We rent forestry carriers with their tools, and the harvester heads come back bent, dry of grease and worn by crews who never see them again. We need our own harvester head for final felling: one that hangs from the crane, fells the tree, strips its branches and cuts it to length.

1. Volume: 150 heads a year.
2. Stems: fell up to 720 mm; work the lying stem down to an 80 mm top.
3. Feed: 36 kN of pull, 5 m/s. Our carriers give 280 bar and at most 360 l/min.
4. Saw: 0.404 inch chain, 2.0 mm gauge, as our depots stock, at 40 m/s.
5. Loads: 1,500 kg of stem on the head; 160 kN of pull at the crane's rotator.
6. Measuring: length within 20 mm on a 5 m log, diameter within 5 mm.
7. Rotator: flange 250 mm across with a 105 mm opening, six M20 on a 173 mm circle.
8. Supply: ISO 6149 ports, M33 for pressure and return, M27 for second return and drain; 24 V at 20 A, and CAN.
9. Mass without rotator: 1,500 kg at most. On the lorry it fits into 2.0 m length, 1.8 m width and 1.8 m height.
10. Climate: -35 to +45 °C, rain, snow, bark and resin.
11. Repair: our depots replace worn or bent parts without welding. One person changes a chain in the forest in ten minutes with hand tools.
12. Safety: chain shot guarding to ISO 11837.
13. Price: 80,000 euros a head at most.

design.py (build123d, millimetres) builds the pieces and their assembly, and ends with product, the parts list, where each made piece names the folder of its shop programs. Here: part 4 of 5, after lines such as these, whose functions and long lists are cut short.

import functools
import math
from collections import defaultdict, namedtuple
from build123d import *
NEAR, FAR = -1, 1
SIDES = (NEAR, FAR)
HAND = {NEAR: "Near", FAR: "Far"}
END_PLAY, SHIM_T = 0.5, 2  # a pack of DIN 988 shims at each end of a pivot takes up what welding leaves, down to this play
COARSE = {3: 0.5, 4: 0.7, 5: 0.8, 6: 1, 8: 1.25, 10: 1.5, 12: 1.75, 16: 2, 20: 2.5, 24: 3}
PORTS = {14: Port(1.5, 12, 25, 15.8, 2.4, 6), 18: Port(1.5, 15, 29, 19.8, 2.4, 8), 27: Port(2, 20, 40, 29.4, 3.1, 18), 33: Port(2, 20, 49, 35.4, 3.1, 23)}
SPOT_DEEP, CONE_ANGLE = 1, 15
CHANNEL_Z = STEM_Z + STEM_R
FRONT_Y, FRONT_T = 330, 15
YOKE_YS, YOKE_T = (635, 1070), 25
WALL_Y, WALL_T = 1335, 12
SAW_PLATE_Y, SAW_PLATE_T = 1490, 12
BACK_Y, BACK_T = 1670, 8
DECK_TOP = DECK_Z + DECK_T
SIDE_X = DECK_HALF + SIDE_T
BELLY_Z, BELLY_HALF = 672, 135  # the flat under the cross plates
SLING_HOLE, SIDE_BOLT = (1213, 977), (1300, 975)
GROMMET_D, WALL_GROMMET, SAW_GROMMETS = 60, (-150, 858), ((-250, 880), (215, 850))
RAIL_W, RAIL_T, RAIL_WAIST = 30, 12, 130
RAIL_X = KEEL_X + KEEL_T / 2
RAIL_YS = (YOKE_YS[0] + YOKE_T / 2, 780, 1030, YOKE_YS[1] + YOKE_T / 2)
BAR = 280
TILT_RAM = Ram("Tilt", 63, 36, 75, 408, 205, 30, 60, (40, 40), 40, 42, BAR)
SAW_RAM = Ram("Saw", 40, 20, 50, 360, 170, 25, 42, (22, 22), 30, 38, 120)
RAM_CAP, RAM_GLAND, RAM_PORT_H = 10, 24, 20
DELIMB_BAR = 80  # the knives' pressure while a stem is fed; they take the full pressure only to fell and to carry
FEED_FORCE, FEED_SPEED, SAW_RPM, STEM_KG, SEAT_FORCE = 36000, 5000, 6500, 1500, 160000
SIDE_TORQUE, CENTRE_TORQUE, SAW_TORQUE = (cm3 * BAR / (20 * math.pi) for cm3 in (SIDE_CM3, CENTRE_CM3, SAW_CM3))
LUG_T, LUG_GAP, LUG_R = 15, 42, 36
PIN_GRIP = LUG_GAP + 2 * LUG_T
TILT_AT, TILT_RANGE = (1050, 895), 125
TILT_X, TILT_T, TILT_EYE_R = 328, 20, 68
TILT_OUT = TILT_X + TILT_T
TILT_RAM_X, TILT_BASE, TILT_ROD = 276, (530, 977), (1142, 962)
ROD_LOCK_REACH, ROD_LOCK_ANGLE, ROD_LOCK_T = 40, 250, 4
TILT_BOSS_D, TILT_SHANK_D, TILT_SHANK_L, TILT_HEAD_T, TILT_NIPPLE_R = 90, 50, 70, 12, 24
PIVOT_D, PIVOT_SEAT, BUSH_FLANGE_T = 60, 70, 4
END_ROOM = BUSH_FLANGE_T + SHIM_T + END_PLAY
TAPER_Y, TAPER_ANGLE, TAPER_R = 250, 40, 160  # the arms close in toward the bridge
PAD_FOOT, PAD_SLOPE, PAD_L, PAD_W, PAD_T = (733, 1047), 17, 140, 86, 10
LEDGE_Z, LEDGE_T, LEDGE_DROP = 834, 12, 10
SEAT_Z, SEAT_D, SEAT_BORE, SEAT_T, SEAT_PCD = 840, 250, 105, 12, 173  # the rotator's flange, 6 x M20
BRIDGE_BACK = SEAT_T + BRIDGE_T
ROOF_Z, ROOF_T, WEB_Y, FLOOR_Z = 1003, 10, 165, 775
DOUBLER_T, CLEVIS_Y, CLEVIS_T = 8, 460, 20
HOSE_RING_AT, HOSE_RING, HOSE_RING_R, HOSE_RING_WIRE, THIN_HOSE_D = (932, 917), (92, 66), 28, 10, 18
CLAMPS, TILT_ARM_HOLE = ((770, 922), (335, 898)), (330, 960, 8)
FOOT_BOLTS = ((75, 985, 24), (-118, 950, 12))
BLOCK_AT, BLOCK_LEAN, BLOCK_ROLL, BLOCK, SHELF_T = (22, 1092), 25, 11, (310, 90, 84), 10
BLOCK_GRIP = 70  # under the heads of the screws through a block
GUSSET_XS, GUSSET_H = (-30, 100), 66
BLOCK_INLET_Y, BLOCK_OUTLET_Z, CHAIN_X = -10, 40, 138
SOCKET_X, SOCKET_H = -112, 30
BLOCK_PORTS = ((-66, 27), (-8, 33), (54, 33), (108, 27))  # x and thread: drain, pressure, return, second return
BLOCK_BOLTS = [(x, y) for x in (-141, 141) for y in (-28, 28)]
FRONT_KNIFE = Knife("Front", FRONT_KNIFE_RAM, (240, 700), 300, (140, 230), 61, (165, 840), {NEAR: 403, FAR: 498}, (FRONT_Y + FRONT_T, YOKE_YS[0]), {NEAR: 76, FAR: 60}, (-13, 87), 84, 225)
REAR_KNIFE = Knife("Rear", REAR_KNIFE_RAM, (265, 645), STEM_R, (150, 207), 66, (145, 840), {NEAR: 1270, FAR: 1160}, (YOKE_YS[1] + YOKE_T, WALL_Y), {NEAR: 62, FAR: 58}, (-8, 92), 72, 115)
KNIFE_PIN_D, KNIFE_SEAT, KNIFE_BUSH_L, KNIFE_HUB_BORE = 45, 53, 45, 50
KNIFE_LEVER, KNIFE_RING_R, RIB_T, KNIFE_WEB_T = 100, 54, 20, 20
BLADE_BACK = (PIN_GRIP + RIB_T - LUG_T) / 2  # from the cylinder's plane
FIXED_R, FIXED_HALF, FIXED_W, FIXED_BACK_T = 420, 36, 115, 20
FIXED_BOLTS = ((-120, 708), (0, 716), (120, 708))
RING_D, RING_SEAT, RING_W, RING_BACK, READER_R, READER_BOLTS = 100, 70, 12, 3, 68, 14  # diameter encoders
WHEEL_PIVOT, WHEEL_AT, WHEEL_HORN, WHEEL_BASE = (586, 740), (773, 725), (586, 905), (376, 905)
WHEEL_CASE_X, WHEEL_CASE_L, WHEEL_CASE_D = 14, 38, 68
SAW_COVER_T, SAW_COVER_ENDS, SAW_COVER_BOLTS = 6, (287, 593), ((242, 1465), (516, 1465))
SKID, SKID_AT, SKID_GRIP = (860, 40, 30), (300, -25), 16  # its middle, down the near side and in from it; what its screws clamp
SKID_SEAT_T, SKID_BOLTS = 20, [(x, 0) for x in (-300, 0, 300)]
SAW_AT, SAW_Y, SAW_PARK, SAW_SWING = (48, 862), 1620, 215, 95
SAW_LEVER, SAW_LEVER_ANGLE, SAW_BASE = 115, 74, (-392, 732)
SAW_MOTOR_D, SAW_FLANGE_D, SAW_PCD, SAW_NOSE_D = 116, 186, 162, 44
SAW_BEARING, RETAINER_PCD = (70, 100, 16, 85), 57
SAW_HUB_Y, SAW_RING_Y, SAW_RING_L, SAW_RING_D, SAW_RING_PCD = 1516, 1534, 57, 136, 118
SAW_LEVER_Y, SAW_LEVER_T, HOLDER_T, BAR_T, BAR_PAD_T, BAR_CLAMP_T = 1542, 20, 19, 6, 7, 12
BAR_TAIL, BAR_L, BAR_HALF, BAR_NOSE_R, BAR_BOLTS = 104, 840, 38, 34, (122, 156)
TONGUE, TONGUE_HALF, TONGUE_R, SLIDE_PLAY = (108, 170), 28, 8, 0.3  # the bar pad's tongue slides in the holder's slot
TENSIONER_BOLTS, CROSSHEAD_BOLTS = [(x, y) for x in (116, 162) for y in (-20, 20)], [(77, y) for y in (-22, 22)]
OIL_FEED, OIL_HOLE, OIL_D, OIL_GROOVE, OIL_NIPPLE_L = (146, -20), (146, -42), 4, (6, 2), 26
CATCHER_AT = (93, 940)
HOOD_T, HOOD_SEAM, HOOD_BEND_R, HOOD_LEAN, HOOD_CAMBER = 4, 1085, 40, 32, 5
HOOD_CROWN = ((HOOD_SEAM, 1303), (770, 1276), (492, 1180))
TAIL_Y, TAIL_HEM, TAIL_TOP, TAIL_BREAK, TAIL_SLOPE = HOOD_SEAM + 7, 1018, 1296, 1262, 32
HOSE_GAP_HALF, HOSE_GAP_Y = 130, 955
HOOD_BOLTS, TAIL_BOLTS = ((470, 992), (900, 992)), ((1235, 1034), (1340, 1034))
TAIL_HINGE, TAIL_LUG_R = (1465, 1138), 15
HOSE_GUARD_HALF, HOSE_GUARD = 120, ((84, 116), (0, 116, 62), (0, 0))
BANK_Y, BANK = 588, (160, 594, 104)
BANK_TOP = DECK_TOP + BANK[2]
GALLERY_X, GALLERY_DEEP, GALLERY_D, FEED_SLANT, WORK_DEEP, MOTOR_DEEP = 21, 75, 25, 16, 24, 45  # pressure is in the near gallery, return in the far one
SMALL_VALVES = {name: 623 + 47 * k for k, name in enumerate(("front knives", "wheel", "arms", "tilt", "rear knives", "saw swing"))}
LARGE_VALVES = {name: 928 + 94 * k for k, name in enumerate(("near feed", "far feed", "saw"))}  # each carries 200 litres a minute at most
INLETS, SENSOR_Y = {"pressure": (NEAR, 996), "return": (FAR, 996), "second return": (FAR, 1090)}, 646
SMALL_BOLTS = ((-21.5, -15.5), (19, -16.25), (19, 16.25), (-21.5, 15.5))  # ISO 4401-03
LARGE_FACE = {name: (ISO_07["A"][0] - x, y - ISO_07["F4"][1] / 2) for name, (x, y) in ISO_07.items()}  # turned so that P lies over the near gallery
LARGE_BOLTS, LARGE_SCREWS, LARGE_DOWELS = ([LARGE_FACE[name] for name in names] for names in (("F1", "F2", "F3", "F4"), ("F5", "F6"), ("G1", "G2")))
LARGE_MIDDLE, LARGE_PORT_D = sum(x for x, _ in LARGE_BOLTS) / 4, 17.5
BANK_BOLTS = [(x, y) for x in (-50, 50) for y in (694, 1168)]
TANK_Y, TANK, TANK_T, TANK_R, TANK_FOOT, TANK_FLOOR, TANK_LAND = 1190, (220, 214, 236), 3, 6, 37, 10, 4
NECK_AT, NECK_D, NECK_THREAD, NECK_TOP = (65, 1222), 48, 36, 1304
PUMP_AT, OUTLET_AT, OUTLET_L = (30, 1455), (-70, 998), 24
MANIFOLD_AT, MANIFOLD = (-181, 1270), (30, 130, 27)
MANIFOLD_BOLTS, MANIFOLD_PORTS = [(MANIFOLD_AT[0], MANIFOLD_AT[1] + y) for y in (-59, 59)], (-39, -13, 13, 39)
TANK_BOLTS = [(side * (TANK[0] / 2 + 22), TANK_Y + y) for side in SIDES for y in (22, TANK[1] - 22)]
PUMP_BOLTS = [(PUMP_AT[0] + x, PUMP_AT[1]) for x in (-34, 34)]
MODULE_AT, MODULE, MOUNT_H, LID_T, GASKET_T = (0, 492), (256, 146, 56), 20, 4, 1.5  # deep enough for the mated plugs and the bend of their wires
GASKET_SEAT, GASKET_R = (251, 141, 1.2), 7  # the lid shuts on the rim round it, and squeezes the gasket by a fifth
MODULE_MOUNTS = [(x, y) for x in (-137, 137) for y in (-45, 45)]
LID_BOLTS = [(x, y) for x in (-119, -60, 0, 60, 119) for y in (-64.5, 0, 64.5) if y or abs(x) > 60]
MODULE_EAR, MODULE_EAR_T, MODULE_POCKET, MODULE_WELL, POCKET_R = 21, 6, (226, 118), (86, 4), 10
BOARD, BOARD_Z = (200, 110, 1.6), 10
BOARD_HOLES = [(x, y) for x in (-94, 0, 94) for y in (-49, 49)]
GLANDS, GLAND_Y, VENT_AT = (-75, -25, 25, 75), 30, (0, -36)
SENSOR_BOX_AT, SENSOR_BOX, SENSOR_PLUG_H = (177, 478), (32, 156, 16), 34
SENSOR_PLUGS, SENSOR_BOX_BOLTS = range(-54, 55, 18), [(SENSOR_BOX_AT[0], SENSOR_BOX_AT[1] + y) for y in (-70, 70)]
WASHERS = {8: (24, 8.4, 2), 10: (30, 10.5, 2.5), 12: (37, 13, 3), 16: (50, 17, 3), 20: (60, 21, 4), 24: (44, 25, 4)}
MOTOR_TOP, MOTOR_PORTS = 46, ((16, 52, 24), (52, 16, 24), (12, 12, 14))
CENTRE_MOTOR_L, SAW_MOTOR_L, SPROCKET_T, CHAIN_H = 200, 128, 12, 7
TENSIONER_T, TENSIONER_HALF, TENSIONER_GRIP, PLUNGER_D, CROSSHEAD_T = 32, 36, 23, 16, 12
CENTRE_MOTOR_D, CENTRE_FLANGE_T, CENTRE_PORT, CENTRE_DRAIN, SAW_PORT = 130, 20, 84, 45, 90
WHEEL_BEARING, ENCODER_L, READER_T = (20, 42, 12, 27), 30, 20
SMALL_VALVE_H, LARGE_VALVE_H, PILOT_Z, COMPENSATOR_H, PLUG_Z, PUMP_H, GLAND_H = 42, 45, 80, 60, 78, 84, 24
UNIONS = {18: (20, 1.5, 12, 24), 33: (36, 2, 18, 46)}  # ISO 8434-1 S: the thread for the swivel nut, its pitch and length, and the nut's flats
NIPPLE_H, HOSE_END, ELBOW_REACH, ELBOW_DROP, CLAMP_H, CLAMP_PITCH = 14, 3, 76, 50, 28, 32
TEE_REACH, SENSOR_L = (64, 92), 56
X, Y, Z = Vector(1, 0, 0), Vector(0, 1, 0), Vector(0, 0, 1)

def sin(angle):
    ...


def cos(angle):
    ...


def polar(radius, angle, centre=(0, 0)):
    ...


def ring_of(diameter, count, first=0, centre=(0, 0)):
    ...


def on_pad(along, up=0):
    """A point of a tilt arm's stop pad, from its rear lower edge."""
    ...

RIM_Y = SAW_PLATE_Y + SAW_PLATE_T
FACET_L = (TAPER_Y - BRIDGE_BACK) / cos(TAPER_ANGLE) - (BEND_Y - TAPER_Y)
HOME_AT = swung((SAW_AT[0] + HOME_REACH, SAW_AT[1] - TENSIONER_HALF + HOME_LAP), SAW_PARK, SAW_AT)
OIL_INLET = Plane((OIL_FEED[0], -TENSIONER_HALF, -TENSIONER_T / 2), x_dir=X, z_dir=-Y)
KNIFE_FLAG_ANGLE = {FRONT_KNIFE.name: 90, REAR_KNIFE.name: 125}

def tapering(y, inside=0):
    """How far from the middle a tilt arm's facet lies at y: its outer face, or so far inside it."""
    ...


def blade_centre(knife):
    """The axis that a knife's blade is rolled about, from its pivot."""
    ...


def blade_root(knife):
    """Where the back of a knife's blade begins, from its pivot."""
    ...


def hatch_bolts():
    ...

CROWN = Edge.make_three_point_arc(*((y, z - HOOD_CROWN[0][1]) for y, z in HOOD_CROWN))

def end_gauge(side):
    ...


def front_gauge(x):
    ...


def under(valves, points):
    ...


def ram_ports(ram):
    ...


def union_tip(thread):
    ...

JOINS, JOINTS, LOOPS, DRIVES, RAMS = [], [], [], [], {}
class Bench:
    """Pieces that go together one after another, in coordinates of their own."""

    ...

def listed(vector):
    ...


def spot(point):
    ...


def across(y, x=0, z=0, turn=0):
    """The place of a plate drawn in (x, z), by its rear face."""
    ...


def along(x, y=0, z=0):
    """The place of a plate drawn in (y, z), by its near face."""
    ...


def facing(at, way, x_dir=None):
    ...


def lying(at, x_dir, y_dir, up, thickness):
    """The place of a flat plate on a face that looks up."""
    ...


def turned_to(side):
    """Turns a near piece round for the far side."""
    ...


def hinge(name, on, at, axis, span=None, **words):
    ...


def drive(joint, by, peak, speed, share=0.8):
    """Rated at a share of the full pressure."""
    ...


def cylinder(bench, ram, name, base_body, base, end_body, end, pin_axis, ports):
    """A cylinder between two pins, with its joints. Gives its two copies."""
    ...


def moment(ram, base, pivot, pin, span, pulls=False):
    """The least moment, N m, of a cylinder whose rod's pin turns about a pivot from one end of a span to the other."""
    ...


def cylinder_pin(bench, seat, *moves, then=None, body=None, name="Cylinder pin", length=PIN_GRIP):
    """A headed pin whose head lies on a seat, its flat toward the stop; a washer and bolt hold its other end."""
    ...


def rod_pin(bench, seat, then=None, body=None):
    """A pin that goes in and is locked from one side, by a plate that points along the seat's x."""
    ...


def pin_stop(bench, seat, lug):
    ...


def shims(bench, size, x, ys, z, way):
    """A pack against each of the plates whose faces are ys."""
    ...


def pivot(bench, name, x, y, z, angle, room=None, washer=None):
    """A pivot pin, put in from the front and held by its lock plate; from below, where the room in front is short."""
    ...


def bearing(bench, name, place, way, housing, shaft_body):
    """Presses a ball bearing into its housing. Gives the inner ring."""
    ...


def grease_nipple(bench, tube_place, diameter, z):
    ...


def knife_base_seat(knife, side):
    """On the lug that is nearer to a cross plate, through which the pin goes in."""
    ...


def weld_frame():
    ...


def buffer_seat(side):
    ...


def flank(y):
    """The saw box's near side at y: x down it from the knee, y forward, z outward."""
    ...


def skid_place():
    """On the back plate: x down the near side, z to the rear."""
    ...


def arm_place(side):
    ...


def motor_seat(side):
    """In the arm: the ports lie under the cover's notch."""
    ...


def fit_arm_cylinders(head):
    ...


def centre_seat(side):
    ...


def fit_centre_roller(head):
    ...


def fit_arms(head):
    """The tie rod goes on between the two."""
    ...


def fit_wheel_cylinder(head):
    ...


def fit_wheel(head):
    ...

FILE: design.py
def fit_knives(head, knife):
    edge = -1 if knife is FRONT_KNIFE else 1
    seat = FRONT_Y if edge < 0 else WALL_Y + WALL_T
    fixed = Bench("frame")
    plate_copy = fixed.put("Fixed knife back", across(seat + (FIXED_BACK_T if edge > 0 else 0)))
    fixed.put("Fixed blade", facing((0, seat, CHANNEL_Z - FIXED_R), edge * Y, Z), -Z, to=plate_copy)
    head.take(f"{knife.name.lower()} fixed knife", fixed, -Z)
    for x, z in sorted(FIXED_BOLTS, key=lambda p: abs(p[0])):
        head.screws("Bolt M16x35" if edge < 0 else "Bolt M16x30", facing((x, knife.bay[edge > 0], z), -edge * Y), then=[-Z] if x else [X * 120, -Z])
    for side in SIDES:
        name, plane, pose = f"{HAND[side].lower()} {knife.name.lower()} knife", knife.planes[side], knife.poses[side]
        at = Vector(side * knife.at[0], plane, knife.at[1])
        b = Bench(name, Pos(at) * turned_to(side) * Rot(0, -pose, 0))
        ends = [Y * side * (plane - y - way * END_ROOM) for y, way in zip(knife.bay, (1, -1))]
        hub_place = facing(ends[0], -side * Y, -X)
        hub = b.put(f"{knife.name} knife hub", hub_place)
        back = side * edge * Y
        rib = b.put(f"{knife.name} knife rib", Pos(back * (BLADE_BACK - RIB_T / 2)) * across(RIB_T / 2), back, to=hub)
        lug = b.put("Front knife lug" if knife is FRONT_KNIFE else "Knife lug", Pos(back * (BLADE_BACK - PIN_GRIP + LUG_T / 2)) * across(LUG_T / 2, turn=knife.lever), -back, to=hub)
        lever = X.rotate(Axis.Y, -knife.lever) * KNIFE_LEVER
        rod_seat = facing(lever + back * (BLADE_BACK - PIN_GRIP), -back, -lever)
        pin_stop(b, rod_seat, lug)
        middle, (x, z) = Vector(cos(sum(knife.arc) / 2), 0, sin(sum(knife.arc) / 2)), blade_centre(knife)
        blade_copy = b.put(f"{knife.name} blade", facing(Vector(x, 0, z) + back * BLADE_BACK, -back, middle), -middle, to=rib)
        root = Vector(blade_root(knife)[0], 0, blade_root(knife)[1]).normalized()
        flat = root.cross(Y)
        b.put(f"{knife.name} knife web", lying(back * (BLADE_BACK - RIB_T) - flat * KNIFE_WEB_T / 2, root, -back, flat, KNIFE_WEB_T), -flat, to=[rib, hub, lug, blade_copy])
        if knife is FRONT_KNIFE:
            b.put("Encoder ring", facing(ends[1] + Y * side * RING_BACK, side * Y), -side * Y, to=hub, by="glue")
        for end, way in zip(ends, (side * Y, -side * Y)):
            b.put("Knife bush", facing(end, way), way, to=hub, by="press")
        grease_nipple(b, hub_place, knife.hub, knife.nipple)
        copies = cylinder(b, knife.ram, name, "frame", (-side * knife.base[0], plane, knife.base[1]), name, (b.at * Pos(lever)).position, Y, Z)
        b.step(copies, lever.normalized())
        cylinder_pin(b, rod_seat)
        head.take(name, b, -Z * 30, RAMS[name][1].z_dir * 135, Z * 34, Vector(side * cos(30), 0, -sin(30)))
        cylinder_pin(head, knife_base_seat(knife, side), -side * edge * Y * (200 if edge < 0 else 170), X if side == NEAR else -Z, then=[-side * X])
        shims(head, KNIFE_PIN_D, at.X, knife.bay, at.Z, -Z)
        angle = KNIFE_FLAG_ANGLE[knife.name]
        pivot(head, f"{knife.name} knife pin", at.X, knife.bay[0] - (FRONT_T if edge < 0 else YOKE_T), at.Z, angle if side == FAR else 180 - angle, None if edge < 0 else 290)
        if knife is FRONT_KNIFE:
            reader = across(knife.bay[1], side * (knife.at[0] - READER_R), at.Z, 90 - 90 * side)
            head.put("Encoder reader", reader, -Z)
            head.screws("Cap screw M5x35", reader * Pos(0, 0, READER_T), [(0, y) for y in (-READER_BOLTS, READER_BOLTS)], then=[-Z])
        hinge(name, "frame", at, side * Y, [angle - pose for angle in knife.swing])
        drive(name, copies, moment(knife.ram, (knife.at[0] + knife.base[0], knife.base[1] - knife.at[1]), (0, 0), (lever.X, lever.Z), knife.swing), 100, DELIMB_BAR / BAR)


def on_saw(y, turn=0):
    """A place on the saw's axis, with z to the rear and x at an angle of the saw box's (x, z)."""
    return facing((SAW_AT[0], y, SAW_AT[1]), Y, Vector(cos(turn), 0, sin(turn)))


def fit_saw(head):
    swing, spin = "saw swing", "saw drive"
    head.put("Grommet", across(WALL_Y + WALL_T, *WALL_GROMMET), Y * 22, -X * 100, Z * 60, -X)
    head.step([head.copy("Grommet", across(RIM_Y, *at)) for at in SAW_GROMMETS], Y * 22, -Z * 40, X * 40, -Z)
    head.put("Home switch", across(SAW_PLATE_Y, *HOME_AT), -Y * 80, X)
    motor = [head.copy("Saw motor", on_saw(RIM_Y)), head.copy("Saw motor shaft", on_saw(RIM_Y), spin)]
    head.step(motor, Y)
    hub = head.put("Saw hub", on_saw(SAW_HUB_Y), Y)
    head.screws("Cap screw M12x40", on_saw(SAW_HUB_Y + 12), ring_of(SAW_PCD, 4, 45))
    ring, end = Bench(swing), SAW_RING_Y + SAW_RING_L
    housing = ring.put("Swing ring", on_saw(SAW_RING_Y, SAW_PARK))
    ring.put("Swing lever", on_saw(SAW_LEVER_Y, SAW_LEVER_ANGLE), Y, to=housing)
    for y, way in ((SAW_RING_Y, -Y), (end - SAW_BEARING[2], Y)):
        JOINS.append([bearing(ring, "Swing", on_saw(y), way, housing, "frame"), hub, "press"])
    head.take("swing ring", ring, Y)
    head.put("Bearing retainer", on_saw(end), Y)
    head.screws("Cap screw M6x16", on_saw(end + 5), ring_of(RETAINER_PCD, 4))
    y, lever = SAW_LEVER_Y + SAW_LEVER_T, polar(SAW_LEVER, SAW_LEVER_ANGLE, SAW_AT)
    base, rod = (Vector(x, y + SAW_RAM.wide[0] / 2 + 1, z) for x, z in (SAW_BASE, lever))
    copies = cylinder(head, SAW_RAM, swing, "frame", base, swing, rod, Y, Z)
    head.step(copies, Y * 71, X * 60, -Z)
    for (x, z), body in ((SAW_BASE, "frame"), (lever, swing)):
        head.put("Saw shoulder screw", facing((x, y, z), Y), *([Y] if body == swing else [Y * 60, X * 100, -Z]), body=body)
    holder = Bench(swing, on_saw(end, SAW_PARK))
    holder.put("Bar holder", Location())
    holder.put("Bar pad", Pos(0, 0, HOLDER_T), Z)
    body = Pos(0, 0, -SLIDE_PLAY)
    holder.step([holder.copy("Chain tensioner", body), holder.copy("Tensioner plunger", Location())], -Z)
    holder.screws("Cap screw M8x35", body * facing((0, 0, -TENSIONER_GRIP), -Z), TENSIONER_BOLTS)
    holder.screws("Cap screw M6x25", facing((0, 0, -CROSSHEAD_T), -Z), CROSSHEAD_BOLTS)
    holder.put("Oil nipple", body * OIL_INLET.location, -Y)
    head.take("bar holder", holder, Y * 40, -Z)
    head.screws("Flat screw M8x35", on_saw(end + HOLDER_T, SAW_PARK), ring_of(SAW_RING_PCD, 6, 30), body=swing)
    head.put("Sprocket", on_saw(SAW_Y - SPROCKET_T / 2), Y, body=spin)
    head.put("Washer M10", on_saw(SAW_Y + SPROCKET_T / 2), Y, body=spin)
    head.put("Sprocket screw", on_saw(SAW_Y + SPROCKET_T / 2 + WASHERS[10][2]), Y, body=spin)
    y = end + HOLDER_T
    head.put("Saw bar", on_saw(y + BAR_PAD_T, SAW_PARK), Y * 14, X * 400 - Z * 300, body=swing)
    chain = head.copy("Saw chain", on_saw(y + BAR_PAD_T, SAW_PARK), swing)
    head.steps.append({"put": [chain], "in_place": "wound"})  # an endless loop, laid round sprocket and bar while the tensioner is slack
    head.put("Bar clamp", on_saw(y + BAR_PAD_T + BAR_T, SAW_PARK), Y * 8, X * 150 - Z * 300, body=swing)
    head.screws("Bolt M16x40", on_saw(y + BAR_PAD_T + BAR_T + BAR_CLAMP_T, SAW_PARK), [(x, 0) for x in BAR_BOLTS], body=swing, locked=False)
    door, rear = Bench("frame"), BACK_Y + BACK_T
    door.put("Chain catcher", across(rear, *CATCHER_AT), -Y, to=door.put("Saw hatch", across(rear + SAW_COVER_T)))
    head.take("saw hatch", door, Y)
    head.screws("Bolt M8x16", facing((0, rear + SAW_COVER_T, 0), Y), [(x, -z) for x, z in hatch_bolts()], washer=8)
    for name, (s, y), level in zip(("Upper saw cover", "Lower saw cover"), SAW_COVER_BOLTS, (0, -SAW_COVER_T)):
        head.put(name, flank(SAW_PLATE_Y) * Pos(0, 0, level), -X)
        head.screws("Bolt M16x25", flank(y) * Pos(s, 0, level + SAW_COVER_T), washer=16)
    head.put("Skid", skid_place() * Pos(0, 0, SKID_SEAT_T), Y)
    head.screws("Cap screw M12x35", skid_place() * Pos(0, 0, SKID_SEAT_T + SKID_GRIP), SKID_BOLTS)
    hinge(swing, "frame", on_saw(SAW_Y).position, -Y, (0, SAW_SWING))
    hinge(spin, "frame", on_saw(SAW_Y).position, -Y)
    drive(swing, copies, moment(SAW_RAM, SAW_BASE, SAW_AT, lever, (0, SAW_SWING), pulls=True), 80)
    drive(spin, motor, SAW_TORQUE, 6 * SAW_RPM)


def spot_face(place):
    return place * Pos(0, 0, -SPOT_DEEP)


def bank_port(side, y, deep, way=-Z):
    """A side port of the valve block, and the way that its elbow points."""
    return spot_face(facing((side * BANK[0] / 2, y, BANK_TOP - deep), side * X, way))


VALVE_PORTS = {(name, side): bank_port(side, y, WORK_DEEP, Z if name == "wheel" else -Z) for name, y in SMALL_VALVES.items() for side in SIDES}
MOTOR_VALVE_PORTS = {(name, side): bank_port(side, y + LARGE_FACE["A"][1], MOTOR_DEEP, Y if name == "saw" else -Z) for name, y in LARGE_VALVES.items() for side in SIDES}
INLET_PORTS = {(name, side): bank_port(side, y, GALLERY_DEEP, Z) for name, (side, y) in INLETS.items()}
SENSOR_PORT = bank_port(NEAR, SENSOR_Y, GALLERY_DEEP)
PAIRED = ("front knives", "rear knives", "arms")  # these valves work both sides of the head through tees
LARGE_SEATS = {name: Pos(0, y, BANK_TOP + COMPENSATOR_H * (name == "saw")) for name, y in LARGE_VALVES.items()}
TANK_OUTLET = facing((OUTLET_AT[0], TANK_Y + TANK[1] - TANK_LAND, OUTLET_AT[1]), Y)


def fit_deck(head):
    head.put("Drain manifold", Pos(*MANIFOLD_AT, DECK_TOP), Z)
    head.screws("Cap screw M6x35", Pos(0, 0, DECK_TOP + MANIFOLD[2]), MANIFOLD_BOLTS, locked=False)
    b = Bench("frame")
    b.put("Valve block", Pos(0, 0, DECK_TOP))
    for end, y in ((-1, BANK_Y), (1, BANK_Y + BANK[1])):
        b.step([b.copy("Port plug M27", spot_face(facing((side * GALLERY_X, y, BANK_TOP - GALLERY_DEEP), end * Y))) for side in SIDES], end * Y)
    b.put("Pressure sensor", SENSOR_PORT, -X)
    for thread, ports in ((18, VALVE_PORTS), (33, {**MOTOR_VALVE_PORTS, **INLET_PORTS})):
        for side in SIDES:
            b.step([b.copy(f"Stud union M{thread}", place) for (_, flank_side), place in ports.items() if flank_side == side], side * X)
        for (valve, side), place in ports.items():
            b.put(f"Hose {'tee' if valve in PAIRED else 'elbow'} M{thread}", place, side * X)
    head.take("valve bank", b, Z)
    head.screws("Cap screw M10x80", Pos(0, 0, DECK_TOP + BLOCK_GRIP), BANK_BOLTS, locked=False)
    own = {"wheel": "Wheel valve", "saw swing": "Saw swing valve", "front knives": "Knife valve", "rear knives": "Knife valve"}
    head.step([head.copy(own.get(valve, "Cylinder valve"), Pos(0, y, BANK_TOP)) for valve, y in SMALL_VALVES.items()], Z)
    head.screws("Cap screw M5x50", Pos(0, 0, BANK_TOP + SMALL_VALVE_H), under(SMALL_VALVES.values(), SMALL_BOLTS), locked=False)
    head.put("Saw compensator", Pos(0, LARGE_VALVES["saw"], BANK_TOP), Z)
    for valve, seat in LARGE_SEATS.items():
        head.put("Motor valve", seat, Z)
        for size, bolts in ((10, LARGE_BOLTS), (6, LARGE_SCREWS)):
            head.screws(f"Cap screw M{size}x{120 if valve == 'saw' else 60}", seat * Pos(0, 0, LARGE_VALVE_H), bolts, locked=False)

    tank = Bench("frame")
    seat = along(TANK_T - TANK[0] / 2, TANK_Y, DECK_TOP)
    floor = tank.put("Tank floor", seat)
    top = tank.put("Tank top", seat, Z, to=floor)
    for side in SIDES:
        tank.put("Tank side", Pos(0, TANK_Y + TANK[1] / 2, DECK_TOP) * turned_to(-side) * across(TANK[1] / 2), side * X, to=[floor, top])
    tank.put("Filler neck", Pos(*NECK_AT, DECK_TOP + TANK[2]), Z, to=top)
    tank.put("Tank outlet", TANK_OUTLET, Y, to=floor)
    head.take("oil tank", tank, Z)
    head.screws("Bolt M10x16", Pos(0, 0, DECK_TOP + TANK_T), TANK_BOLTS, washer=10)
    head.put("Oil pump", Pos(*PUMP_AT, DECK_TOP), Z)
    head.screws("Cap screw M6x16", Pos(0, 0, DECK_TOP + 5), PUMP_BOLTS)

    module = Bench("frame", Pos(*MODULE_AT, DECK_TOP + MOUNT_H))
    module.put("Module housing", Location())
    module.put("Control board", Pos(0, 0, BOARD_Z), Z)
    module.screws("Cap screw M3x6", Pos(0, 0, BOARD_Z + BOARD[2]), BOARD_HOLES)
    module.put("Module gasket", Pos(0, 0, MODULE[2] - GASKET_SEAT[2]), Z)
    module.put("Module lid", Pos(0, 0, MODULE[2]), Z)
    lid = Pos(0, 0, MODULE[2] + LID_T)
    module.screws("Cap screw M4x12", lid, LID_BOLTS)
    module.step([module.copy("Cable gland", lid * Pos(x, GLAND_Y)) for x in GLANDS], Z)
    module.put("Vent", lid * Pos(*VENT_AT), Z)
    head.step([head.copy("Rubber mount", Pos(MODULE_AT[0] + x, MODULE_AT[1] + y, DECK_TOP)) for x, y in MODULE_MOUNTS], Z)
    head.take("control module", module, Z)
    head.screws("Cap screw M6x12", module.at * Pos(0, 0, MODULE_EAR_T), MODULE_MOUNTS)
    head.put("Sensor box", Pos(*SENSOR_BOX_AT, DECK_TOP), Z)
    head.screws("Cap screw M6x25", Pos(0, 0, DECK_TOP + SENSOR_BOX[2]), SENSOR_BOX_BOLTS)


def fit_hoods(head):
    hood, tail = Bench("frame"), Bench("frame")
    top = tail.put("Tail top", Location())
    tops = []
    for side in SIDES:
        hand = HAND[side]
        tops.append(hood.put(f"{hand} hood top", Location(), *([X] if tops else []), to=tops[:1]))
        panel = hood.put(f"{hand} hood side", Location(), side * X, to=tops[-1])
        hood.put(f"{hand} hood nose", Location(), -Y, to=[tops[-1], panel])
        tail.put(f"{hand} tail side", Location(), side * X, to=top)
    y = HOSE_GAP_Y - 8
    rise = CROWN.arc_center.Y + math.sqrt((CROWN.radius + HOOD_T) ** 2 - (y - CROWN.arc_center.X) ** 2)
    hood.put("Hood lip", across(y, 0, HOOD_CROWN[0][1] + rise / cos(HOOD_CAMBER)), Z, to=tops)
    guard = tail.put("Hose guard", along(-HOSE_GUARD_HALF, TAIL_Y, TAIL_TOP + HOOD_T), Z, to=top)
    for side in SIDES:
        tail.put("Hose guard rib", along(side * (HOSE_GUARD_HALF - 4) - 4, TAIL_Y, TAIL_TOP + HOOD_T), side * X, to=[guard, top])
    for name, bench, bolts in (("hood", hood, HOOD_BOLTS), ("tail hood", tail, TAIL_BOLTS)):
        head.take(name, bench, Z)
        for side in SIDES:
            head.screws("Bolt M10x16", facing((side * (SIDE_X + HOOD_T), 0, 0), side * X), [(y, side * z) for y, z in bolts])
    for side in SIDES:
        head.screws("Bolt M12x20", facing((side * (SIDE_X + HOOD_T), *TAIL_HINGE), side * X), washer=12)
        head.screws("Bolt M10x16", facing((side * SIDE_X, *SIDE_BOLT), side * X))
    head.put("Filler cap", Pos(*NECK_AT, NECK_TOP), Z)


ROLLED = Pos(0, 0, BLOCK_AT[1]) * Rot(0, -BLOCK_ROLL, 0)
SHELF = ROLLED * Pos(0, BLOCK_AT[0], 0) * Rot(BLOCK_LEAN, 0, 0)


def block_inlet(x):
    return spot_face(SHELF * Pos(x, BLOCK_INLET_Y, BLOCK[2]))


def block_outlet(x):
    return spot_face(SHELF * facing((x, BLOCK[1] / 2, BLOCK_OUTLET_Z), Y))


def build_tilt_frame():
    b = Bench("tilt")
    bridge = b.put("Bridge plate", across(BRIDGE_BACK))
    b.put("Rotator seat", facing((0, 0, SEAT_Z), Y), -Y, to=bridge)
    floor = b.put("Bridge floor", Pos(0, 0, FLOOR_Z), Y, to=bridge)
    web = b.put("Bridge web", across(WEB_Y + 10), Y, to=floor)
    roof = b.put("Bridge roof", Pos(0, 0, ROOF_Z), Z, to=[bridge, web])
    for side in SIDES:
        out = side * X
        arm = b.put(f"{HAND[side]} tilt arm", along(side * TILT_OUT), out, to=[bridge, floor, web, roof])
        b.put(f"{HAND[side]} ledge", Pos(side * TILT_OUT, 0, LEDGE_Z - LEDGE_T), out, to=arm)
        taper, y = Vector(-side * sin(TAPER_ANGLE), -cos(TAPER_ANGLE), 0), BRIDGE_BACK + (FACET_L - 36) * cos(TAPER_ANGLE)
        b.put("Roof doubler", lying((side * tapering(y), y, ROOF_Z), taper, Z, Z.cross(taper) * side, DOUBLER_T), out, to=[arm, roof])
        x = side * (TILT_OUT - PAD_W / 2) - PAD_W / 2
        b.put("Stop pad", facing((x, *on_pad(0)), Vector(0, *polar(1, 90 - PAD_SLOPE)), Vector(0, *polar(1, 180 - PAD_SLOPE))), Z, to=arm)
        b.put("Hump strap", along(x), out, to=arm)
        gap = TILT_RAM_X - LUG_GAP / 2
        b.put("Clevis boss", facing((side * TILT_X, *TILT_BASE), -out), -Z, to=arm)
        clevis = b.put("Clevis web", across(CLEVIS_Y + CLEVIS_T, gap if side == FAR else -TILT_X, TILT_BASE[1]), -Z, to=arm)
        b.put("Clevis gusset", lying((side * TILT_X, CLEVIS_Y, TILT_BASE[1] - CLEVIS_T / 2), -out, -Y, Z, CLEVIS_T), -Z, to=[clevis, arm])
        base = Vector(side * TILT_RAM_X, *TILT_BASE)
        seat = facing(base - out * PIN_GRIP / 2, -out, -Y)
        pin_stop(b, seat, b.put("Clevis lug", along(side * (gap - LUG_T / 2) - LUG_T / 2), -Z, to=clevis))
        b.put("Tilt bush", facing((side * TILT_X, *TILT_AT), -out), -out * 40, Y, to=arm, by="press")
        copies = cylinder(b, TILT_RAM, f"{HAND[side].lower()} tilt", "tilt", base, "frame", (side * TILT_RAM_X, *TILT_ROD), X, Z)
        b.step(copies, -Z)
        cylinder_pin(b, seat, -out * 100, -Z, name="Clevis pin", length=TILT_X - gap + LUG_T)
        if side == NEAR:
            b.put("Hose ring", facing((-TILT_OUT, *HOSE_RING_AT), -Y, Z), out, to=arm)
            b.step([b.copy("Hose clamp", facing((-TILT_OUT, *at), out)) for at in CLAMPS], out)
            b.screws("Bolt M8x45", facing((-TILT_OUT - CLAMP_H, 0, 0), out), [(y, -z) for y, z in CLAMPS])
    block = Bench("tilt")
    foot = block.put("Block foot", across(SEAT_T))
    gussets = [block.put("Block gusset", ROLLED * along(x - 5), Y, to=foot) for x in GUSSET_XS]
    shelf = block.put("Block shelf", SHELF * Pos(0, 0, -SHELF_T), Z, to=[foot, *gussets])
    block.put("Hose block", SHELF, Z)
    block.screws("Cap screw M10x80", SHELF * Pos(0, 0, BLOCK_GRIP), BLOCK_BOLTS, locked=False)
    for x, thread in BLOCK_PORTS:
        block.put(f"Capped union M{thread}", block_inlet(x), Plane(SHELF).z_dir)
        block.put(f"Hose end M{thread}", block_outlet(x), Plane(SHELF).y_dir)
    for gauge in (*map(end_gauge, SIDES), *(front_gauge(x) for x, _ in BLOCK_PORTS[1:])):
        block.put("Port plug M14", spot_face(SHELF * gauge.location), Plane(SHELF * gauge.location).z_dir)
    block.put("Cable socket", SHELF * Pos(SOCKET_X, BLOCK_INLET_Y, BLOCK[2]), Plane(SHELF).z_dir)
    block.put("Safety chain", Pos((SHELF * Pos(CHAIN_X, -52, -SHELF_T)).position - Plane(ROLLED).z_dir * 11 + Z * 5), -Y, to=shelf)
    b.take("hose block", block, -Y)
    for (x, z, size), length in zip(FOOT_BOLTS, (40, 35)):
        b.screws(f"Bolt M{size}x{length}", across(SEAT_T - 10, x, z), washer=size)
    hinge("tilt", "frame", (0, *TILT_AT), -X, (0, TILT_RANGE))
    drive("tilt", copies, 2 * moment(TILT_RAM, TILT_BASE, TILT_AT, TILT_ROD, (0, 110)), 80)
    return b


def fit_tilt_frame(head):
    head.step([head.copy("Tilt buffer", buffer_seat(side)) for side in SIDES], Plane(buffer_seat(NEAR)).z_dir)
    head.take("tilt frame", build_tilt_frame(), Z)
    for side in SIDES:
        out = side * X
        head.put(f"Shim pack {PIVOT_D}", facing((side * (TILT_X - END_ROOM), *TILT_AT), out), Z)
        pin = facing((side * (TILT_OUT + SHIM_T + END_PLAY), *TILT_AT), out)
        head.put("Tilt pin", pin, out)
        head.screws("Cap screw M20x120", pin * Pos(0, 0, -10))
        head.put("Grease nipple", pin * Pos(TILT_NIPPLE_R, 0, TILT_HEAD_T), out)
        rod_pin(head, facing((side * (TILT_RAM_X + PIN_GRIP / 2), *TILT_ROD), out, Vector(0, *polar(1, ROD_LOCK_ANGLE))))


def build_head():
    head = weld_frame()
    fit_arm_cylinders(head)
    fit_wheel_cylinder(head)
    fit_knives(head, REAR_KNIFE)
    fit_knives(head, FRONT_KNIFE)
    fit_centre_roller(head)
    fit_arms(head)
    fit_wheel(head)
    for side in SIDES:
        head.put("Slide rail", Pos(side * RAIL_X, 0, BELLY_Z - RAIL_T), -Z)
        head.screws("Flat screw M8x25", facing((side * RAIL_X, 0, BELLY_Z - RAIL_T), -Z), [(0, -y) for y in RAIL_YS])
    fit_saw(head)
    fit_deck(head)
    fit_hoods(head)
    fit_tilt_frame(head)
    return head.steps


# Hoses and cables. An end is (body, point, the way that leads off its fitting); ROUTES holds the points between

ROUTES = {
    "drain line": ((-160, 1133, 1159), (-73, 1020, 1255), (-74, 985, 1305)),
    "pressure line": ((-136, 1008, 1192), (-72, 1012, 1351)),
    "return line": ((104, 1023, 1219), (75, 1032, 1313)),
    "second return line": ((158, 1080, 1089), (148, 1007, 1197), (64, 995, 1309), (55, 995, 1352)),
    "near arm A": ((-178, 735, 912), (-168, 773, 886)),
    "far arm A": ((-110, 935, 925), (190, 907, 868)),
    "near front knife A": ((-52, 527, 895),),
    "far front knife A": ((-58, 596, 893), (-33, 559, 879), (-43, 518, 875)),

    "near rear knife A": ((-129, 868, 913), (-143, 959, 923), (-173, 1082, 919), (-71, 1125, 880), (-47, 1143, 879)),
    "far rear knife A": ((-173, 842, 933), (-150, 988, 874), (-158, 1043, 879), (-130, 1100, 915), (189, 1136, 895)),
    "wheel A": ((-119, 612, 1145), (-91, 556, 927)),
    "saw swing A": ((-191, 941, 910), (-162, 1081, 905), (-239, 1166, 774), (-160, 1352, 853), (-237, 1485, 870), (-283, 1537, 847)),
    "tilt A": ((-155, 824, 902), (-221, 931, 883), (-278, 1038, 839), (-261, 1214, 860)),
    "near tilt A": ((-56, 245, 942), (-229, 388, 1044)),
    "far tilt A": ((23, 196, 899), (144, 286, 981), (242, 404, 1042)),
    "near arm B": ((81, 800, 904), (-142, 784, 916)),
    "far arm B": ((193, 730, 906),),
    "near front knife B": ((33, 496, 874),),
    "far front knife B": ((56, 545, 885),),
    "near rear knife B": ((160, 927, 915), (167, 1089, 898), (43, 1144, 940)),
    "far rear knife B": ((154, 850, 928), (181, 1005, 910), (158, 1073, 925), (94, 1137, 874)),
    "wheel B": ((124, 606, 1145), (101, 567, 944)),
    "saw swing B": ((174, 925, 924), (131, 1030, 938), (138, 1121, 885), (72, 1192, 880), (-6, 1239, 880), (-93, 1291, 871), (-198, 1395, 874), (-236, 1469, 884), (-226, 1526, 885)),
    "tilt B": ((146, 795, 923), (81, 862, 896), (20, 968, 937), (-32, 1005, 930), (-149, 984, 856), (-229, 988, 828), (-297, 1033, 822), (-314, 1099, 831), (-301, 1150, 853), (-267, 1229, 878)),
    "near tilt B": ((-72, 258, 946), (-264, 378, 1025), (-259, 677, 1044)),
    "far tilt B": ((45, 191, 917), (172, 307, 1034), (274, 477, 1059), (248, 699, 1053)),
    "near centre motor": ((-187, 938, 880),),
    "near side motor": ((135, 933, 912), (49, 862, 869), (-145, 899, 878), (-262, 860, 772), (-324, 855, 746), (-455, 900, 757), (-512, 948, 711)),
    "near side drain": ((-458, 963, 801), (-578, 959, 751)),
    "near centre drain": ((-203, 1191, 1074),),
    "near saw motor": ((-159, 1303, 1020), (-166, 1391, 949), (-122, 1422, 894)),
    "far centre motor": ((151, 1027, 907), (167, 995, 866), (205, 966, 845)),
    "far side motor": ((-109, 1024, 888), (77, 1021, 890), (136, 1026, 870), (222, 1051, 765), (298, 1050, 722), (471, 1049, 756), (530, 1035, 721)),
    "far side drain": ((462, 958, 800), (576, 958, 750)),
    "far centre drain": ((-196, 1211, 1085), (-195, 1026, 1022), (-162, 973, 949), (10, 1000, 914), (134, 987, 906)),
    "far saw motor": ((150, 1289, 1027), (157, 1333, 1007), (178, 1385, 928), (154, 1405, 882)),
    "saw drain": ((-180, 1384, 1072), (-158, 1467, 946)),
    "oil suction": ((-54, 1454, 996),),
    "chain oil": ((148, 1448, 964),),
    "supply": ((-53, 610, 1164), (-30, 706, 1203), (-55, 1028, 1330)),
    "oil pump": ((-3, 1204, 1250), (17, 1400, 1200)),
    "sensor loom": ((122, 481, 1122),),
    "near diameter": ((161, 547, 1037), (95, 608, 948), (-155, 625, 752)),
    "far diameter": ((162, 552, 1044),),
    "length": ((187, 615, 1016), (129, 747, 836)),
    "saw home": ((157, 644, 979), (190, 778, 936), (178, 1068, 927), (166, 1124, 933), (-138, 1336, 849)),
    "saw position": ((191, 615, 1022), (149, 697, 957), (154, 759, 923), (188, 913, 896), (153, 1119, 910), (47, 1190, 889), (-105, 1305, 859), (-195, 1419, 886), (-247, 1504, 888), (-269, 1556, 736)),
    "pressure": ((-113, 547, 1086),),
}
# A side motor's hoses pass its arm's shield here, and have the slack to go round the arm's tube as it shuts
SHIELD_SUPPLY = {NEAR: (-535, 954, 648), FAR: (556, 988, 626)}
SHIELD_DRAIN = {NEAR: (-563, 925, 597), FAR: (579, 946, 615)}
BLACK, WRAP = "black rubber", "#e8a51c plastic"
MAIN_D, MOTOR_HOSE_D, RAM_HOSE_D, DRAIN_D, LOOM_D, LEAD_D = 38, 28, 14, 14, 12, 6
LOOM_X, PLUG_X, TAP_BACK = 8, 46, 40  # the coil looms run between the plugs of the valves
STRAP_R = 50
BLACK_ARCH = ((-62, 1018, 1290), (-85, 985, 1440), (-110, 880, 1535), (-130, 720, 1555), (-150, 560, 1505), (-162, 420, 1425))
YELLOW_ARCH = ((60, 1022, 1290), (60, 1012, 1470), (60, 940, 1575), (60, 835, 1596), (60, 710, 1539), (60, 568, 1446), (60, 458, 1372))
TILT_LOOP = ((-290, 1282, 858), (-345, 1290, 830), (-404, 1211, 776), (-434, 1085, 816), (-384, 945, 902), (-374, 856, 916))
OIL_LOOP = ((200, 1540, 800), (130, 1568, 735), (30, 1575, 712))
SPARE_CABLE = (
    (-40, 108, 1233), (-30, 265, 1329), (0, 326, 1411), (60, 249, 1409), (110, 132, 1321), (50, 30, 1240), (-120, -12, 1215), (-215, 72, 1223), (-245, 153, 1307), (-215, 176, 1385), (-130, 137, 1417), (-20, 76, 1384),
    (70, 37, 1303), (165, 10, 1235), (200, -95, 1200), (120, -165, 1160), (-10, -165, 1135), (-140, -120, 1150), (-222, -40, 1195), (-228, -8, 1280), (-165, -58, 1278))


def end_at(body, place, point=(0, 0, 0), way=Z):
    plane = Plane(place)
    return body, plane.from_local_coords(point), plane.from_local_coords(way) - plane.origin


def elbow(place, reach=ELBOW_REACH):
    return end_at("frame", place, (ELBOW_DROP, 0, reach), X)


def ram_end(name, port, way):
    """On a barrel's port block: 0 is the one at its base."""
    ram, plane = RAMS[name]
    return end_at(f"{name} barrel", plane.location, Vector(ram.tube / 2 + RAM_PORT_H / 2, 0, ram_ports(ram)[port]) + way * 9, way)


def manifold(port):
    return end_at("frame", Pos(MANIFOLD_AT[0], MANIFOLD_AT[1] + MANIFOLD_PORTS[port], DECK_TOP + MANIFOLD[2] + NIPPLE_H))


def block_end(port):
    x, thread = BLOCK_PORTS[port]
    return end_at("tilt", block_outlet(x), (0, 0, HOSE_END * thread))


def on(body, points, shift=(0, 0, 0)):
    return [(body, Vector(p) + Vector(shift)) for p in points]


def cable(diameter, stations, finish=BLACK):
    """Through stations (body, point), or (body, point, way) where the way is set."""
    points = [s[1] for s in stations]
    chords = [(b - a).normalized() for a, b in zip(points, points[1:])]
    ways = [s[2] if len(s) > 2 else u + v for s, u, v in zip(stations, chords[:1] + chords, chords + chords[-1:])]
    return {"d": diameter, "finish": finish, "through": [[s[0], spot(s[1]), listed(way.normalized())] for s, way in zip(stations, ways)]}


def run(name, diameter, start, end, before=(), after=(), body=None):
    """From fitting to fitting: by the stations before, its route, and the stations after."""
    return cable(diameter, [start, *before, *on(body or start[0], ROUTES.get(name, ())), *after, (end[0], end[1], -end[2])])


def wrapped(diameter, stations, finish, pitch):
    """A spiral wrap round a bundle of hoses."""
    path = Edge.make_spline([s[1] for s in stations])
    count = round(4 * path.length / pitch)
    gap, side = [], X
    for k in range(count + 1):
        way = path % (k / count)
        side = (side - way * side.dot(way)).normalized()
        out = side * cos(90 * k) + way.cross(side) * sin(90 * k)
        body = stations[round(k / count * (len(stations) - 1))][0]
        gap.append((body, path @ (k / count) + out * (diameter / 2 - 1), way.cross(out) * math.pi * diameter + way * pitch))
    return [cable(diameter, stations, finish), cable(5, gap, "#111111 rubber")]


def main_lines():
    """From the hose block over the arch into the hood."""
    pressure, back, second = map(elbow, INLET_PORTS.values())
    lines = (("drain line", 22, manifold(0), BLACK_ARCH, (-24, 0, 0)), ("pressure line", MAIN_D, pressure, BLACK_ARCH, (16, 0, 0)),
             ("return line", MAIN_D, back, YELLOW_ARCH, (-14, 0, 0)), ("second return line", 28, second, YELLOW_ARCH, (19, 0, 0)))
    hoses = [run(name, d, start, block_end(port), after=on("frame", arch[1:], shift)) for port, (name, d, start, arch, shift) in enumerate(lines)]
    end = Plane(BLACK_ARCH[-1], z_dir=Vector(BLACK_ARCH[-1]) - Vector(BLACK_ARCH[-2]))
    strap = [("frame", end.from_local_coords((*polar(STRAP_R, 60 * k), k)), end.x_dir * -sin(60 * k) + end.y_dir * cos(60 * k)) for k in range(7)]  # binds the black bundle where its wrap ends
    return [*hoses, cable(LOOM_D, strap), *wrapped(90, on("frame", BLACK_ARCH), "#26272a plastic", 42), *wrapped(80, on("frame", YELLOW_ARCH), WRAP, 62)]


def cylinder_lines():
    """A pair of cylinders shares a valve; a tee's inner branch serves its own side."""
    hoses = []
    for port, side in enumerate(SIDES):
        inward, letter = Z if port == 0 else -Z, "AB"[port]
        for valve, name in (("arms", "arm"), ("front knives", "front knife"), ("rear knives", "rear knife")):
            for hand in ("near", "far"):
                hoses.append(run(f"{hand} {name} {letter}", RAM_HOSE_D, elbow(VALVE_PORTS[valve, side], TEE_REACH[hand != HAND[side].lower()]), ram_end(f"{hand} {name}", port, inward)))
        hoses.append(run(f"wheel {letter}", 10, elbow(VALVE_PORTS["wheel", side]), ram_end("wheel arm", port, Y * side)))
        hoses.append(run(f"saw swing {letter}", RAM_HOSE_D, elbow(VALVE_PORTS["saw swing", side]), ram_end("saw swing", port, inward)))
        # the tilt's hoses loop past its axis, follow the near arm, and branch inside the bridge at tees that are left undrawn
        lift = Z * side * CLAMP_PITCH / 2
        clamps = [("tilt", Vector(-TILT_OUT - CLAMP_H / 2, *at) + lift, -Y) for at in CLAMPS]
        slot = [("tilt", Vector(-334, 200, 886) + lift), ("tilt", Vector(-244, 141, 871) + lift, X)]
        branch = ("tilt", Vector(-120, 124, 872) + lift, -X)
        loop = on("frame", TILT_LOOP[:4], lift * 0.55) + on("tilt", TILT_LOOP[4:], lift * 0.55)
        hoses.append(run(f"tilt {letter}", THIN_HOSE_D, elbow(VALVE_PORTS["tilt", side]), branch, after=[*loop, *clamps, *slot]))
        hoses += [run(f"{hand} tilt {letter}", RAM_HOSE_D, (*branch[:2], X), ram_end(f"{hand} tilt", port, -Z)) for hand in ("near", "far")]
    return hoses + wrapped(40, on("frame", TILT_LOOP[:4]) + on("tilt", TILT_LOOP[4:]), WRAP, 38)


def motor_lines():
    """Each feed valve drives a centre motor in series with one side motor, whose leak oil passes through its case to the drain."""
    hoses = []
    for side, drain_port in zip(SIDES, (1, 2)):
        hand, arm = HAND[side].lower(), f"{HAND[side].lower()} arm"
        series, supply, drain = (end_at(arm, arm_place(side) * motor_seat(side), (x, y, MOTOR_TOP + NIPPLE_H)) for x, y, _ in MOTOR_PORTS)
        arch = on("frame", [(side * x, y, z) for x, y, z in ((423, 990, 790), (519, 984, 765))]) + on(arm, [(side * 558, 974, 669)])
        hoses.append(run(f"{hand} centre motor", MOTOR_HOSE_D, elbow(MOTOR_VALVE_PORTS[f"{hand} feed", side]), end_at("frame", centre_seat(side), (0, CENTRE_PORT, CENTRE_MOTOR_L - 44), -Z)))
        hoses.append(run(f"{hand} series", MOTOR_HOSE_D, end_at("frame", centre_seat(side), (side * 36, 3, CENTRE_MOTOR_L)), series, after=arch))
        hoses += wrapped(36, [("frame", Vector(side * 335, 987, 765)), *arch], WRAP, 36)
        hoses.append(run(f"{hand} side motor", MOTOR_HOSE_D, elbow(MOTOR_VALVE_PORTS[f"{hand} feed", -side]), supply, after=on(arm, [SHIELD_SUPPLY[side]])))
        hoses.append(run(f"{hand} side drain", DRAIN_D, end_at("frame", centre_seat(side), (side * 4, 42, CENTRE_MOTOR_L)), drain, after=on(arm, [SHIELD_DRAIN[side]])))
        hoses.append(run(f"{hand} centre drain", DRAIN_D, manifold(drain_port), end_at("frame", centre_seat(side), (0, CENTRE_MOTOR_D / 2 - 2 + NIPPLE_H, CENTRE_DRAIN), Y)))
        hoses.append(run(f"{hand} saw motor", MOTOR_HOSE_D, elbow(MOTOR_VALVE_PORTS["saw", side]), end_at("frame", on_saw(RIM_Y - SAW_PORT), (side * 55, 0, 0), side * X)))
    motor = on_saw(RIM_Y - 40)
    hoses.append(run("saw drain", DRAIN_D, manifold(3), end_at("frame", motor * Rot(0, 0, 30), (-SAW_MOTOR_D / 2, 0, 0), -X)))
    pump = Pos(*PUMP_AT, DECK_TOP + 28)
    hoses.append(run("oil suction", 10, end_at("frame", TANK_OUTLET, (0, 0, OUTLET_L)), end_at("frame", pump, (-20, 0, 0), -X)))
    nipple = end_at("saw swing", on_saw(SAW_RING_Y + SAW_RING_L - SLIDE_PLAY, SAW_PARK) * OIL_INLET.location, (0, 0, OIL_NIPPLE_L))
    loop = [("frame", Vector(SAW_GROMMETS[1][0], SAW_PLATE_Y, SAW_GROMMETS[1][1]), Y), *on("frame", OIL_LOOP[:2]), *on("saw swing", OIL_LOOP[2:])]
    hoses.append(run("chain oil", 8, end_at("frame", pump, (20, 0, 0), X), nipple, after=loop))
    return hoses


def harness():
    """Four looms leave the module's glands: supply, the coils of each side, and the sensors. A coil loom's leads are drawn one within another"""
    lid = DECK_TOP + MOUNT_H + MODULE[2] + LID_T
    glands = [[("frame", Vector(MODULE_AT[0] + x, MODULE_AT[1] + GLAND_Y, z), Z) for z in (DECK_TOP + MOUNT_H + BOARD_Z + 14, lid + GLAND_H)] for x in GLANDS]
    inlet = end_at("tilt", SHELF, (SOCKET_X, BLOCK_INLET_Y, BLOCK[2] + SOCKET_H))
    leads = [run("supply", LOOM_D, glands[0][0], inlet, glands[0][1:], on("frame", BLACK_ARCH[1:], (0, 12, 24)) + on("tilt", SPARE_CABLE))]
    valves = [Vector(0, y, BANK_TOP + PLUG_Z - 12) for y in SMALL_VALVES.values()] + [seat.position + Vector(LARGE_MIDDLE, 0, PILOT_Z + PLUG_Z - 12) for seat in LARGE_SEATS.values()]
    for side, gland in zip(SIDES, glands[1:3]):
        taps = [("frame", p + Vector(side * LOOM_X, -TAP_BACK, 0), Y) for p in valves]
        leads += [cable(LEAD_D if k < len(valves) else LOOM_D, [*gland, *taps[:k], ("frame", p + side * X * PLUG_X, side * X)]) for k, p in enumerate(valves, 1)]
    leads.append(run("oil pump", LEAD_D, gland[0], end_at("frame", Pos(*PUMP_AT, DECK_TOP + PUMP_H)), [gland[1], *taps]))
    *sockets, trunk = (end_at("frame", Pos(SENSOR_BOX_AT[0], SENSOR_BOX_AT[1] + y, DECK_TOP + SENSOR_BOX[2] + SENSOR_PLUG_H)) for y in reversed(SENSOR_PLUGS))
    leads.append(run("sensor loom", LOOM_D, glands[3][0], trunk, glands[3][1:]))
    sensors = {f"{HAND[side].lower()} diameter": end_at("frame", Pos(side * (FRONT_KNIFE.at[0] - READER_R), YOKE_YS[0] - READER_T / 2, FRONT_KNIFE.at[1] + 22)) for side in SIDES}
    sensors["length"] = end_at("wheel arm", Pos(WHEEL_CASE_X + WHEEL_CASE_L + 19, WHEEL_AT[0], WHEEL_AT[1] + 22))
    sensors["saw home"] = end_at("frame", across(SAW_PLATE_Y, *HOME_AT), (0, 0, 30))
    sensors["saw position"] = end_at("saw swing barrel", RAMS["saw swing"][1].location, (-SAW_RAM.tube / 2, 0, SAW_RAM.foot + 13), -X)
    sensors["pressure"] = end_at("frame", SENSOR_PORT, (0, 0, SENSOR_L))
    leads += [run(name, LEAD_D, socket, end) for (name, end), socket in zip(sensors.items(), sockets)]
    return leads


DARK, YELLOW = "#33363a paint", "#f2a900 paint"
ARM_GRIP, KNIFE_GRIP = 37, {FRONT_KNIFE.name: 28, REAR_KNIFE.name: 36}  # where they lie on a stem of 400 mm
STEEL = 0.00785  # grams in a cubic millimetre
S355, WEAR, ALLOY = "structural steel S355", "wear steel 450 HB", "alloy steel 42CrMo4"

MADE = {
    (S355, DARK): (
        "Deck", "Front plate", "Front yoke", "Rear yoke", "Shoulder", "Side plate", "Keel", "Short corner strip", "Long corner strip", "Front ram lug", "Rear ram lug", "Arm ram lug", "Wheel lug", "Wheel ram lug",
        "Pin stop", "Tail lug", "Tilt boss", "Tilt doubler", "Tilt lug", "Buffer bracket", "Bracket cheek",
        "Motor wall", "Saw plate", "Back plate", "Top rim", "Side rim", "Rim cap", "Nose loop", "Lifting eye", "Skid", "Skid seat", "Motor box end", "Cover lug", "Saw ram post",
        "Upper saw cover", "Lower saw cover", "Saw hatch",
        "Near tilt arm", "Far tilt arm", "Near ledge", "Far ledge", "Stop pad", "Hump strap", "Bridge plate", "Rotator seat", "Bridge roof", "Roof doubler", "Bridge web", "Bridge floor",
        "Clevis boss", "Clevis web", "Clevis gusset", "Clevis lug", "Hose ring", "Block foot", "Block gusset", "Block shelf",
        "Arm tube", "Left cheek", "Right cheek", "Motor plate", "Arm wall", "Arm lug", "Tie pad", "Tie boss", "Near motor cover", "Far motor cover", "Cover post", "Cover rest", "Hose shield",
        "Roller rim", "Roller disc", "Knife lug", "Front knife lug", "Fixed knife back",
        "Wheel arm", "Wheel hub", "Wheel case", "Swing ring", "Swing lever", "Tank floor", "Tank top", "Tank side", "Filler neck", "Tank outlet", "Lock plate", "Pin cap", "Rod lock plate"),
    (S355, YELLOW): (
        "Near hood side", "Far hood side", "Near hood top", "Far hood top", "Near hood nose", "Far hood nose", "Hood lip", "Near tail side", "Far tail side", "Tail top",
        "Hose guard", "Hose guard rib", "Roller guard", "Guard flange", "Front knife hub", "Rear knife hub"),
    (S355, "blackened steel"): ("Hose block", "Valve block", "Saw hub", "Bearing retainer"),
    (WEAR, DARK): ("Front slide plate", "Rear slide plate", "Tie rod", "Tie lever", "Front knife rib", "Rear knife rib", "Front knife web", "Rear knife web", "Front blade", "Rear blade", "Fixed blade"),
    (WEAR, "steel"): ("Slide rail", "Measuring wheel", "Bar holder", "Bar clamp"),
    (ALLOY, DARK): ("Centre roller", "Shot guard", "Chain catcher"),
    (ALLOY, "blackened steel"): ("Arm pin", "Front knife pin", "Rear knife pin", "Tilt pin", "Rod pin", "Cylinder pin", "Clevis pin", "Tie pin", "Wheel axle", "Bar pad"),
    ("bolt steel 23MnB4", DARK): ("Stud",),
    ("phosphor bronze", "bronze"): ("Arm bush", "Tilt bush", "Knife bush"),
    ("aluminium 6061-T6", "aluminium"): ("Module housing", "Module lid"),
    ("rubber NBR, low-temperature grade", "black rubber"): ("Module gasket",),
    ("FR4", "green"): ("Control board",),
}


def unit(bought, grams, finish="zinc steel", material="steel", threads=()):
    return {"bought": bought, "grams": grams, "finish": finish, "material": material, **({"threads": list(threads)} if threads else {})}


def thread(male, size, start, end, at=(0, 0), pitch=None):
    return {"male": male, "d": size, "pitch": pitch or COARSE[size], "from": listed((*at, start)), "to": listed((*at, end))}


def port_stud(size):
    return [thread(True, size, 0, 2 - PORTS[size].length, pitch=PORTS[size].pitch)]


def swivel_thread(size, male):
    """Between a stud union and the nut of its elbow or tee."""
    nut, pitch, length, _ = UNIONS[size]
    return [thread(male, nut, union_tip(size) - length + (0 if male else 3), union_tip(size), pitch=pitch)]
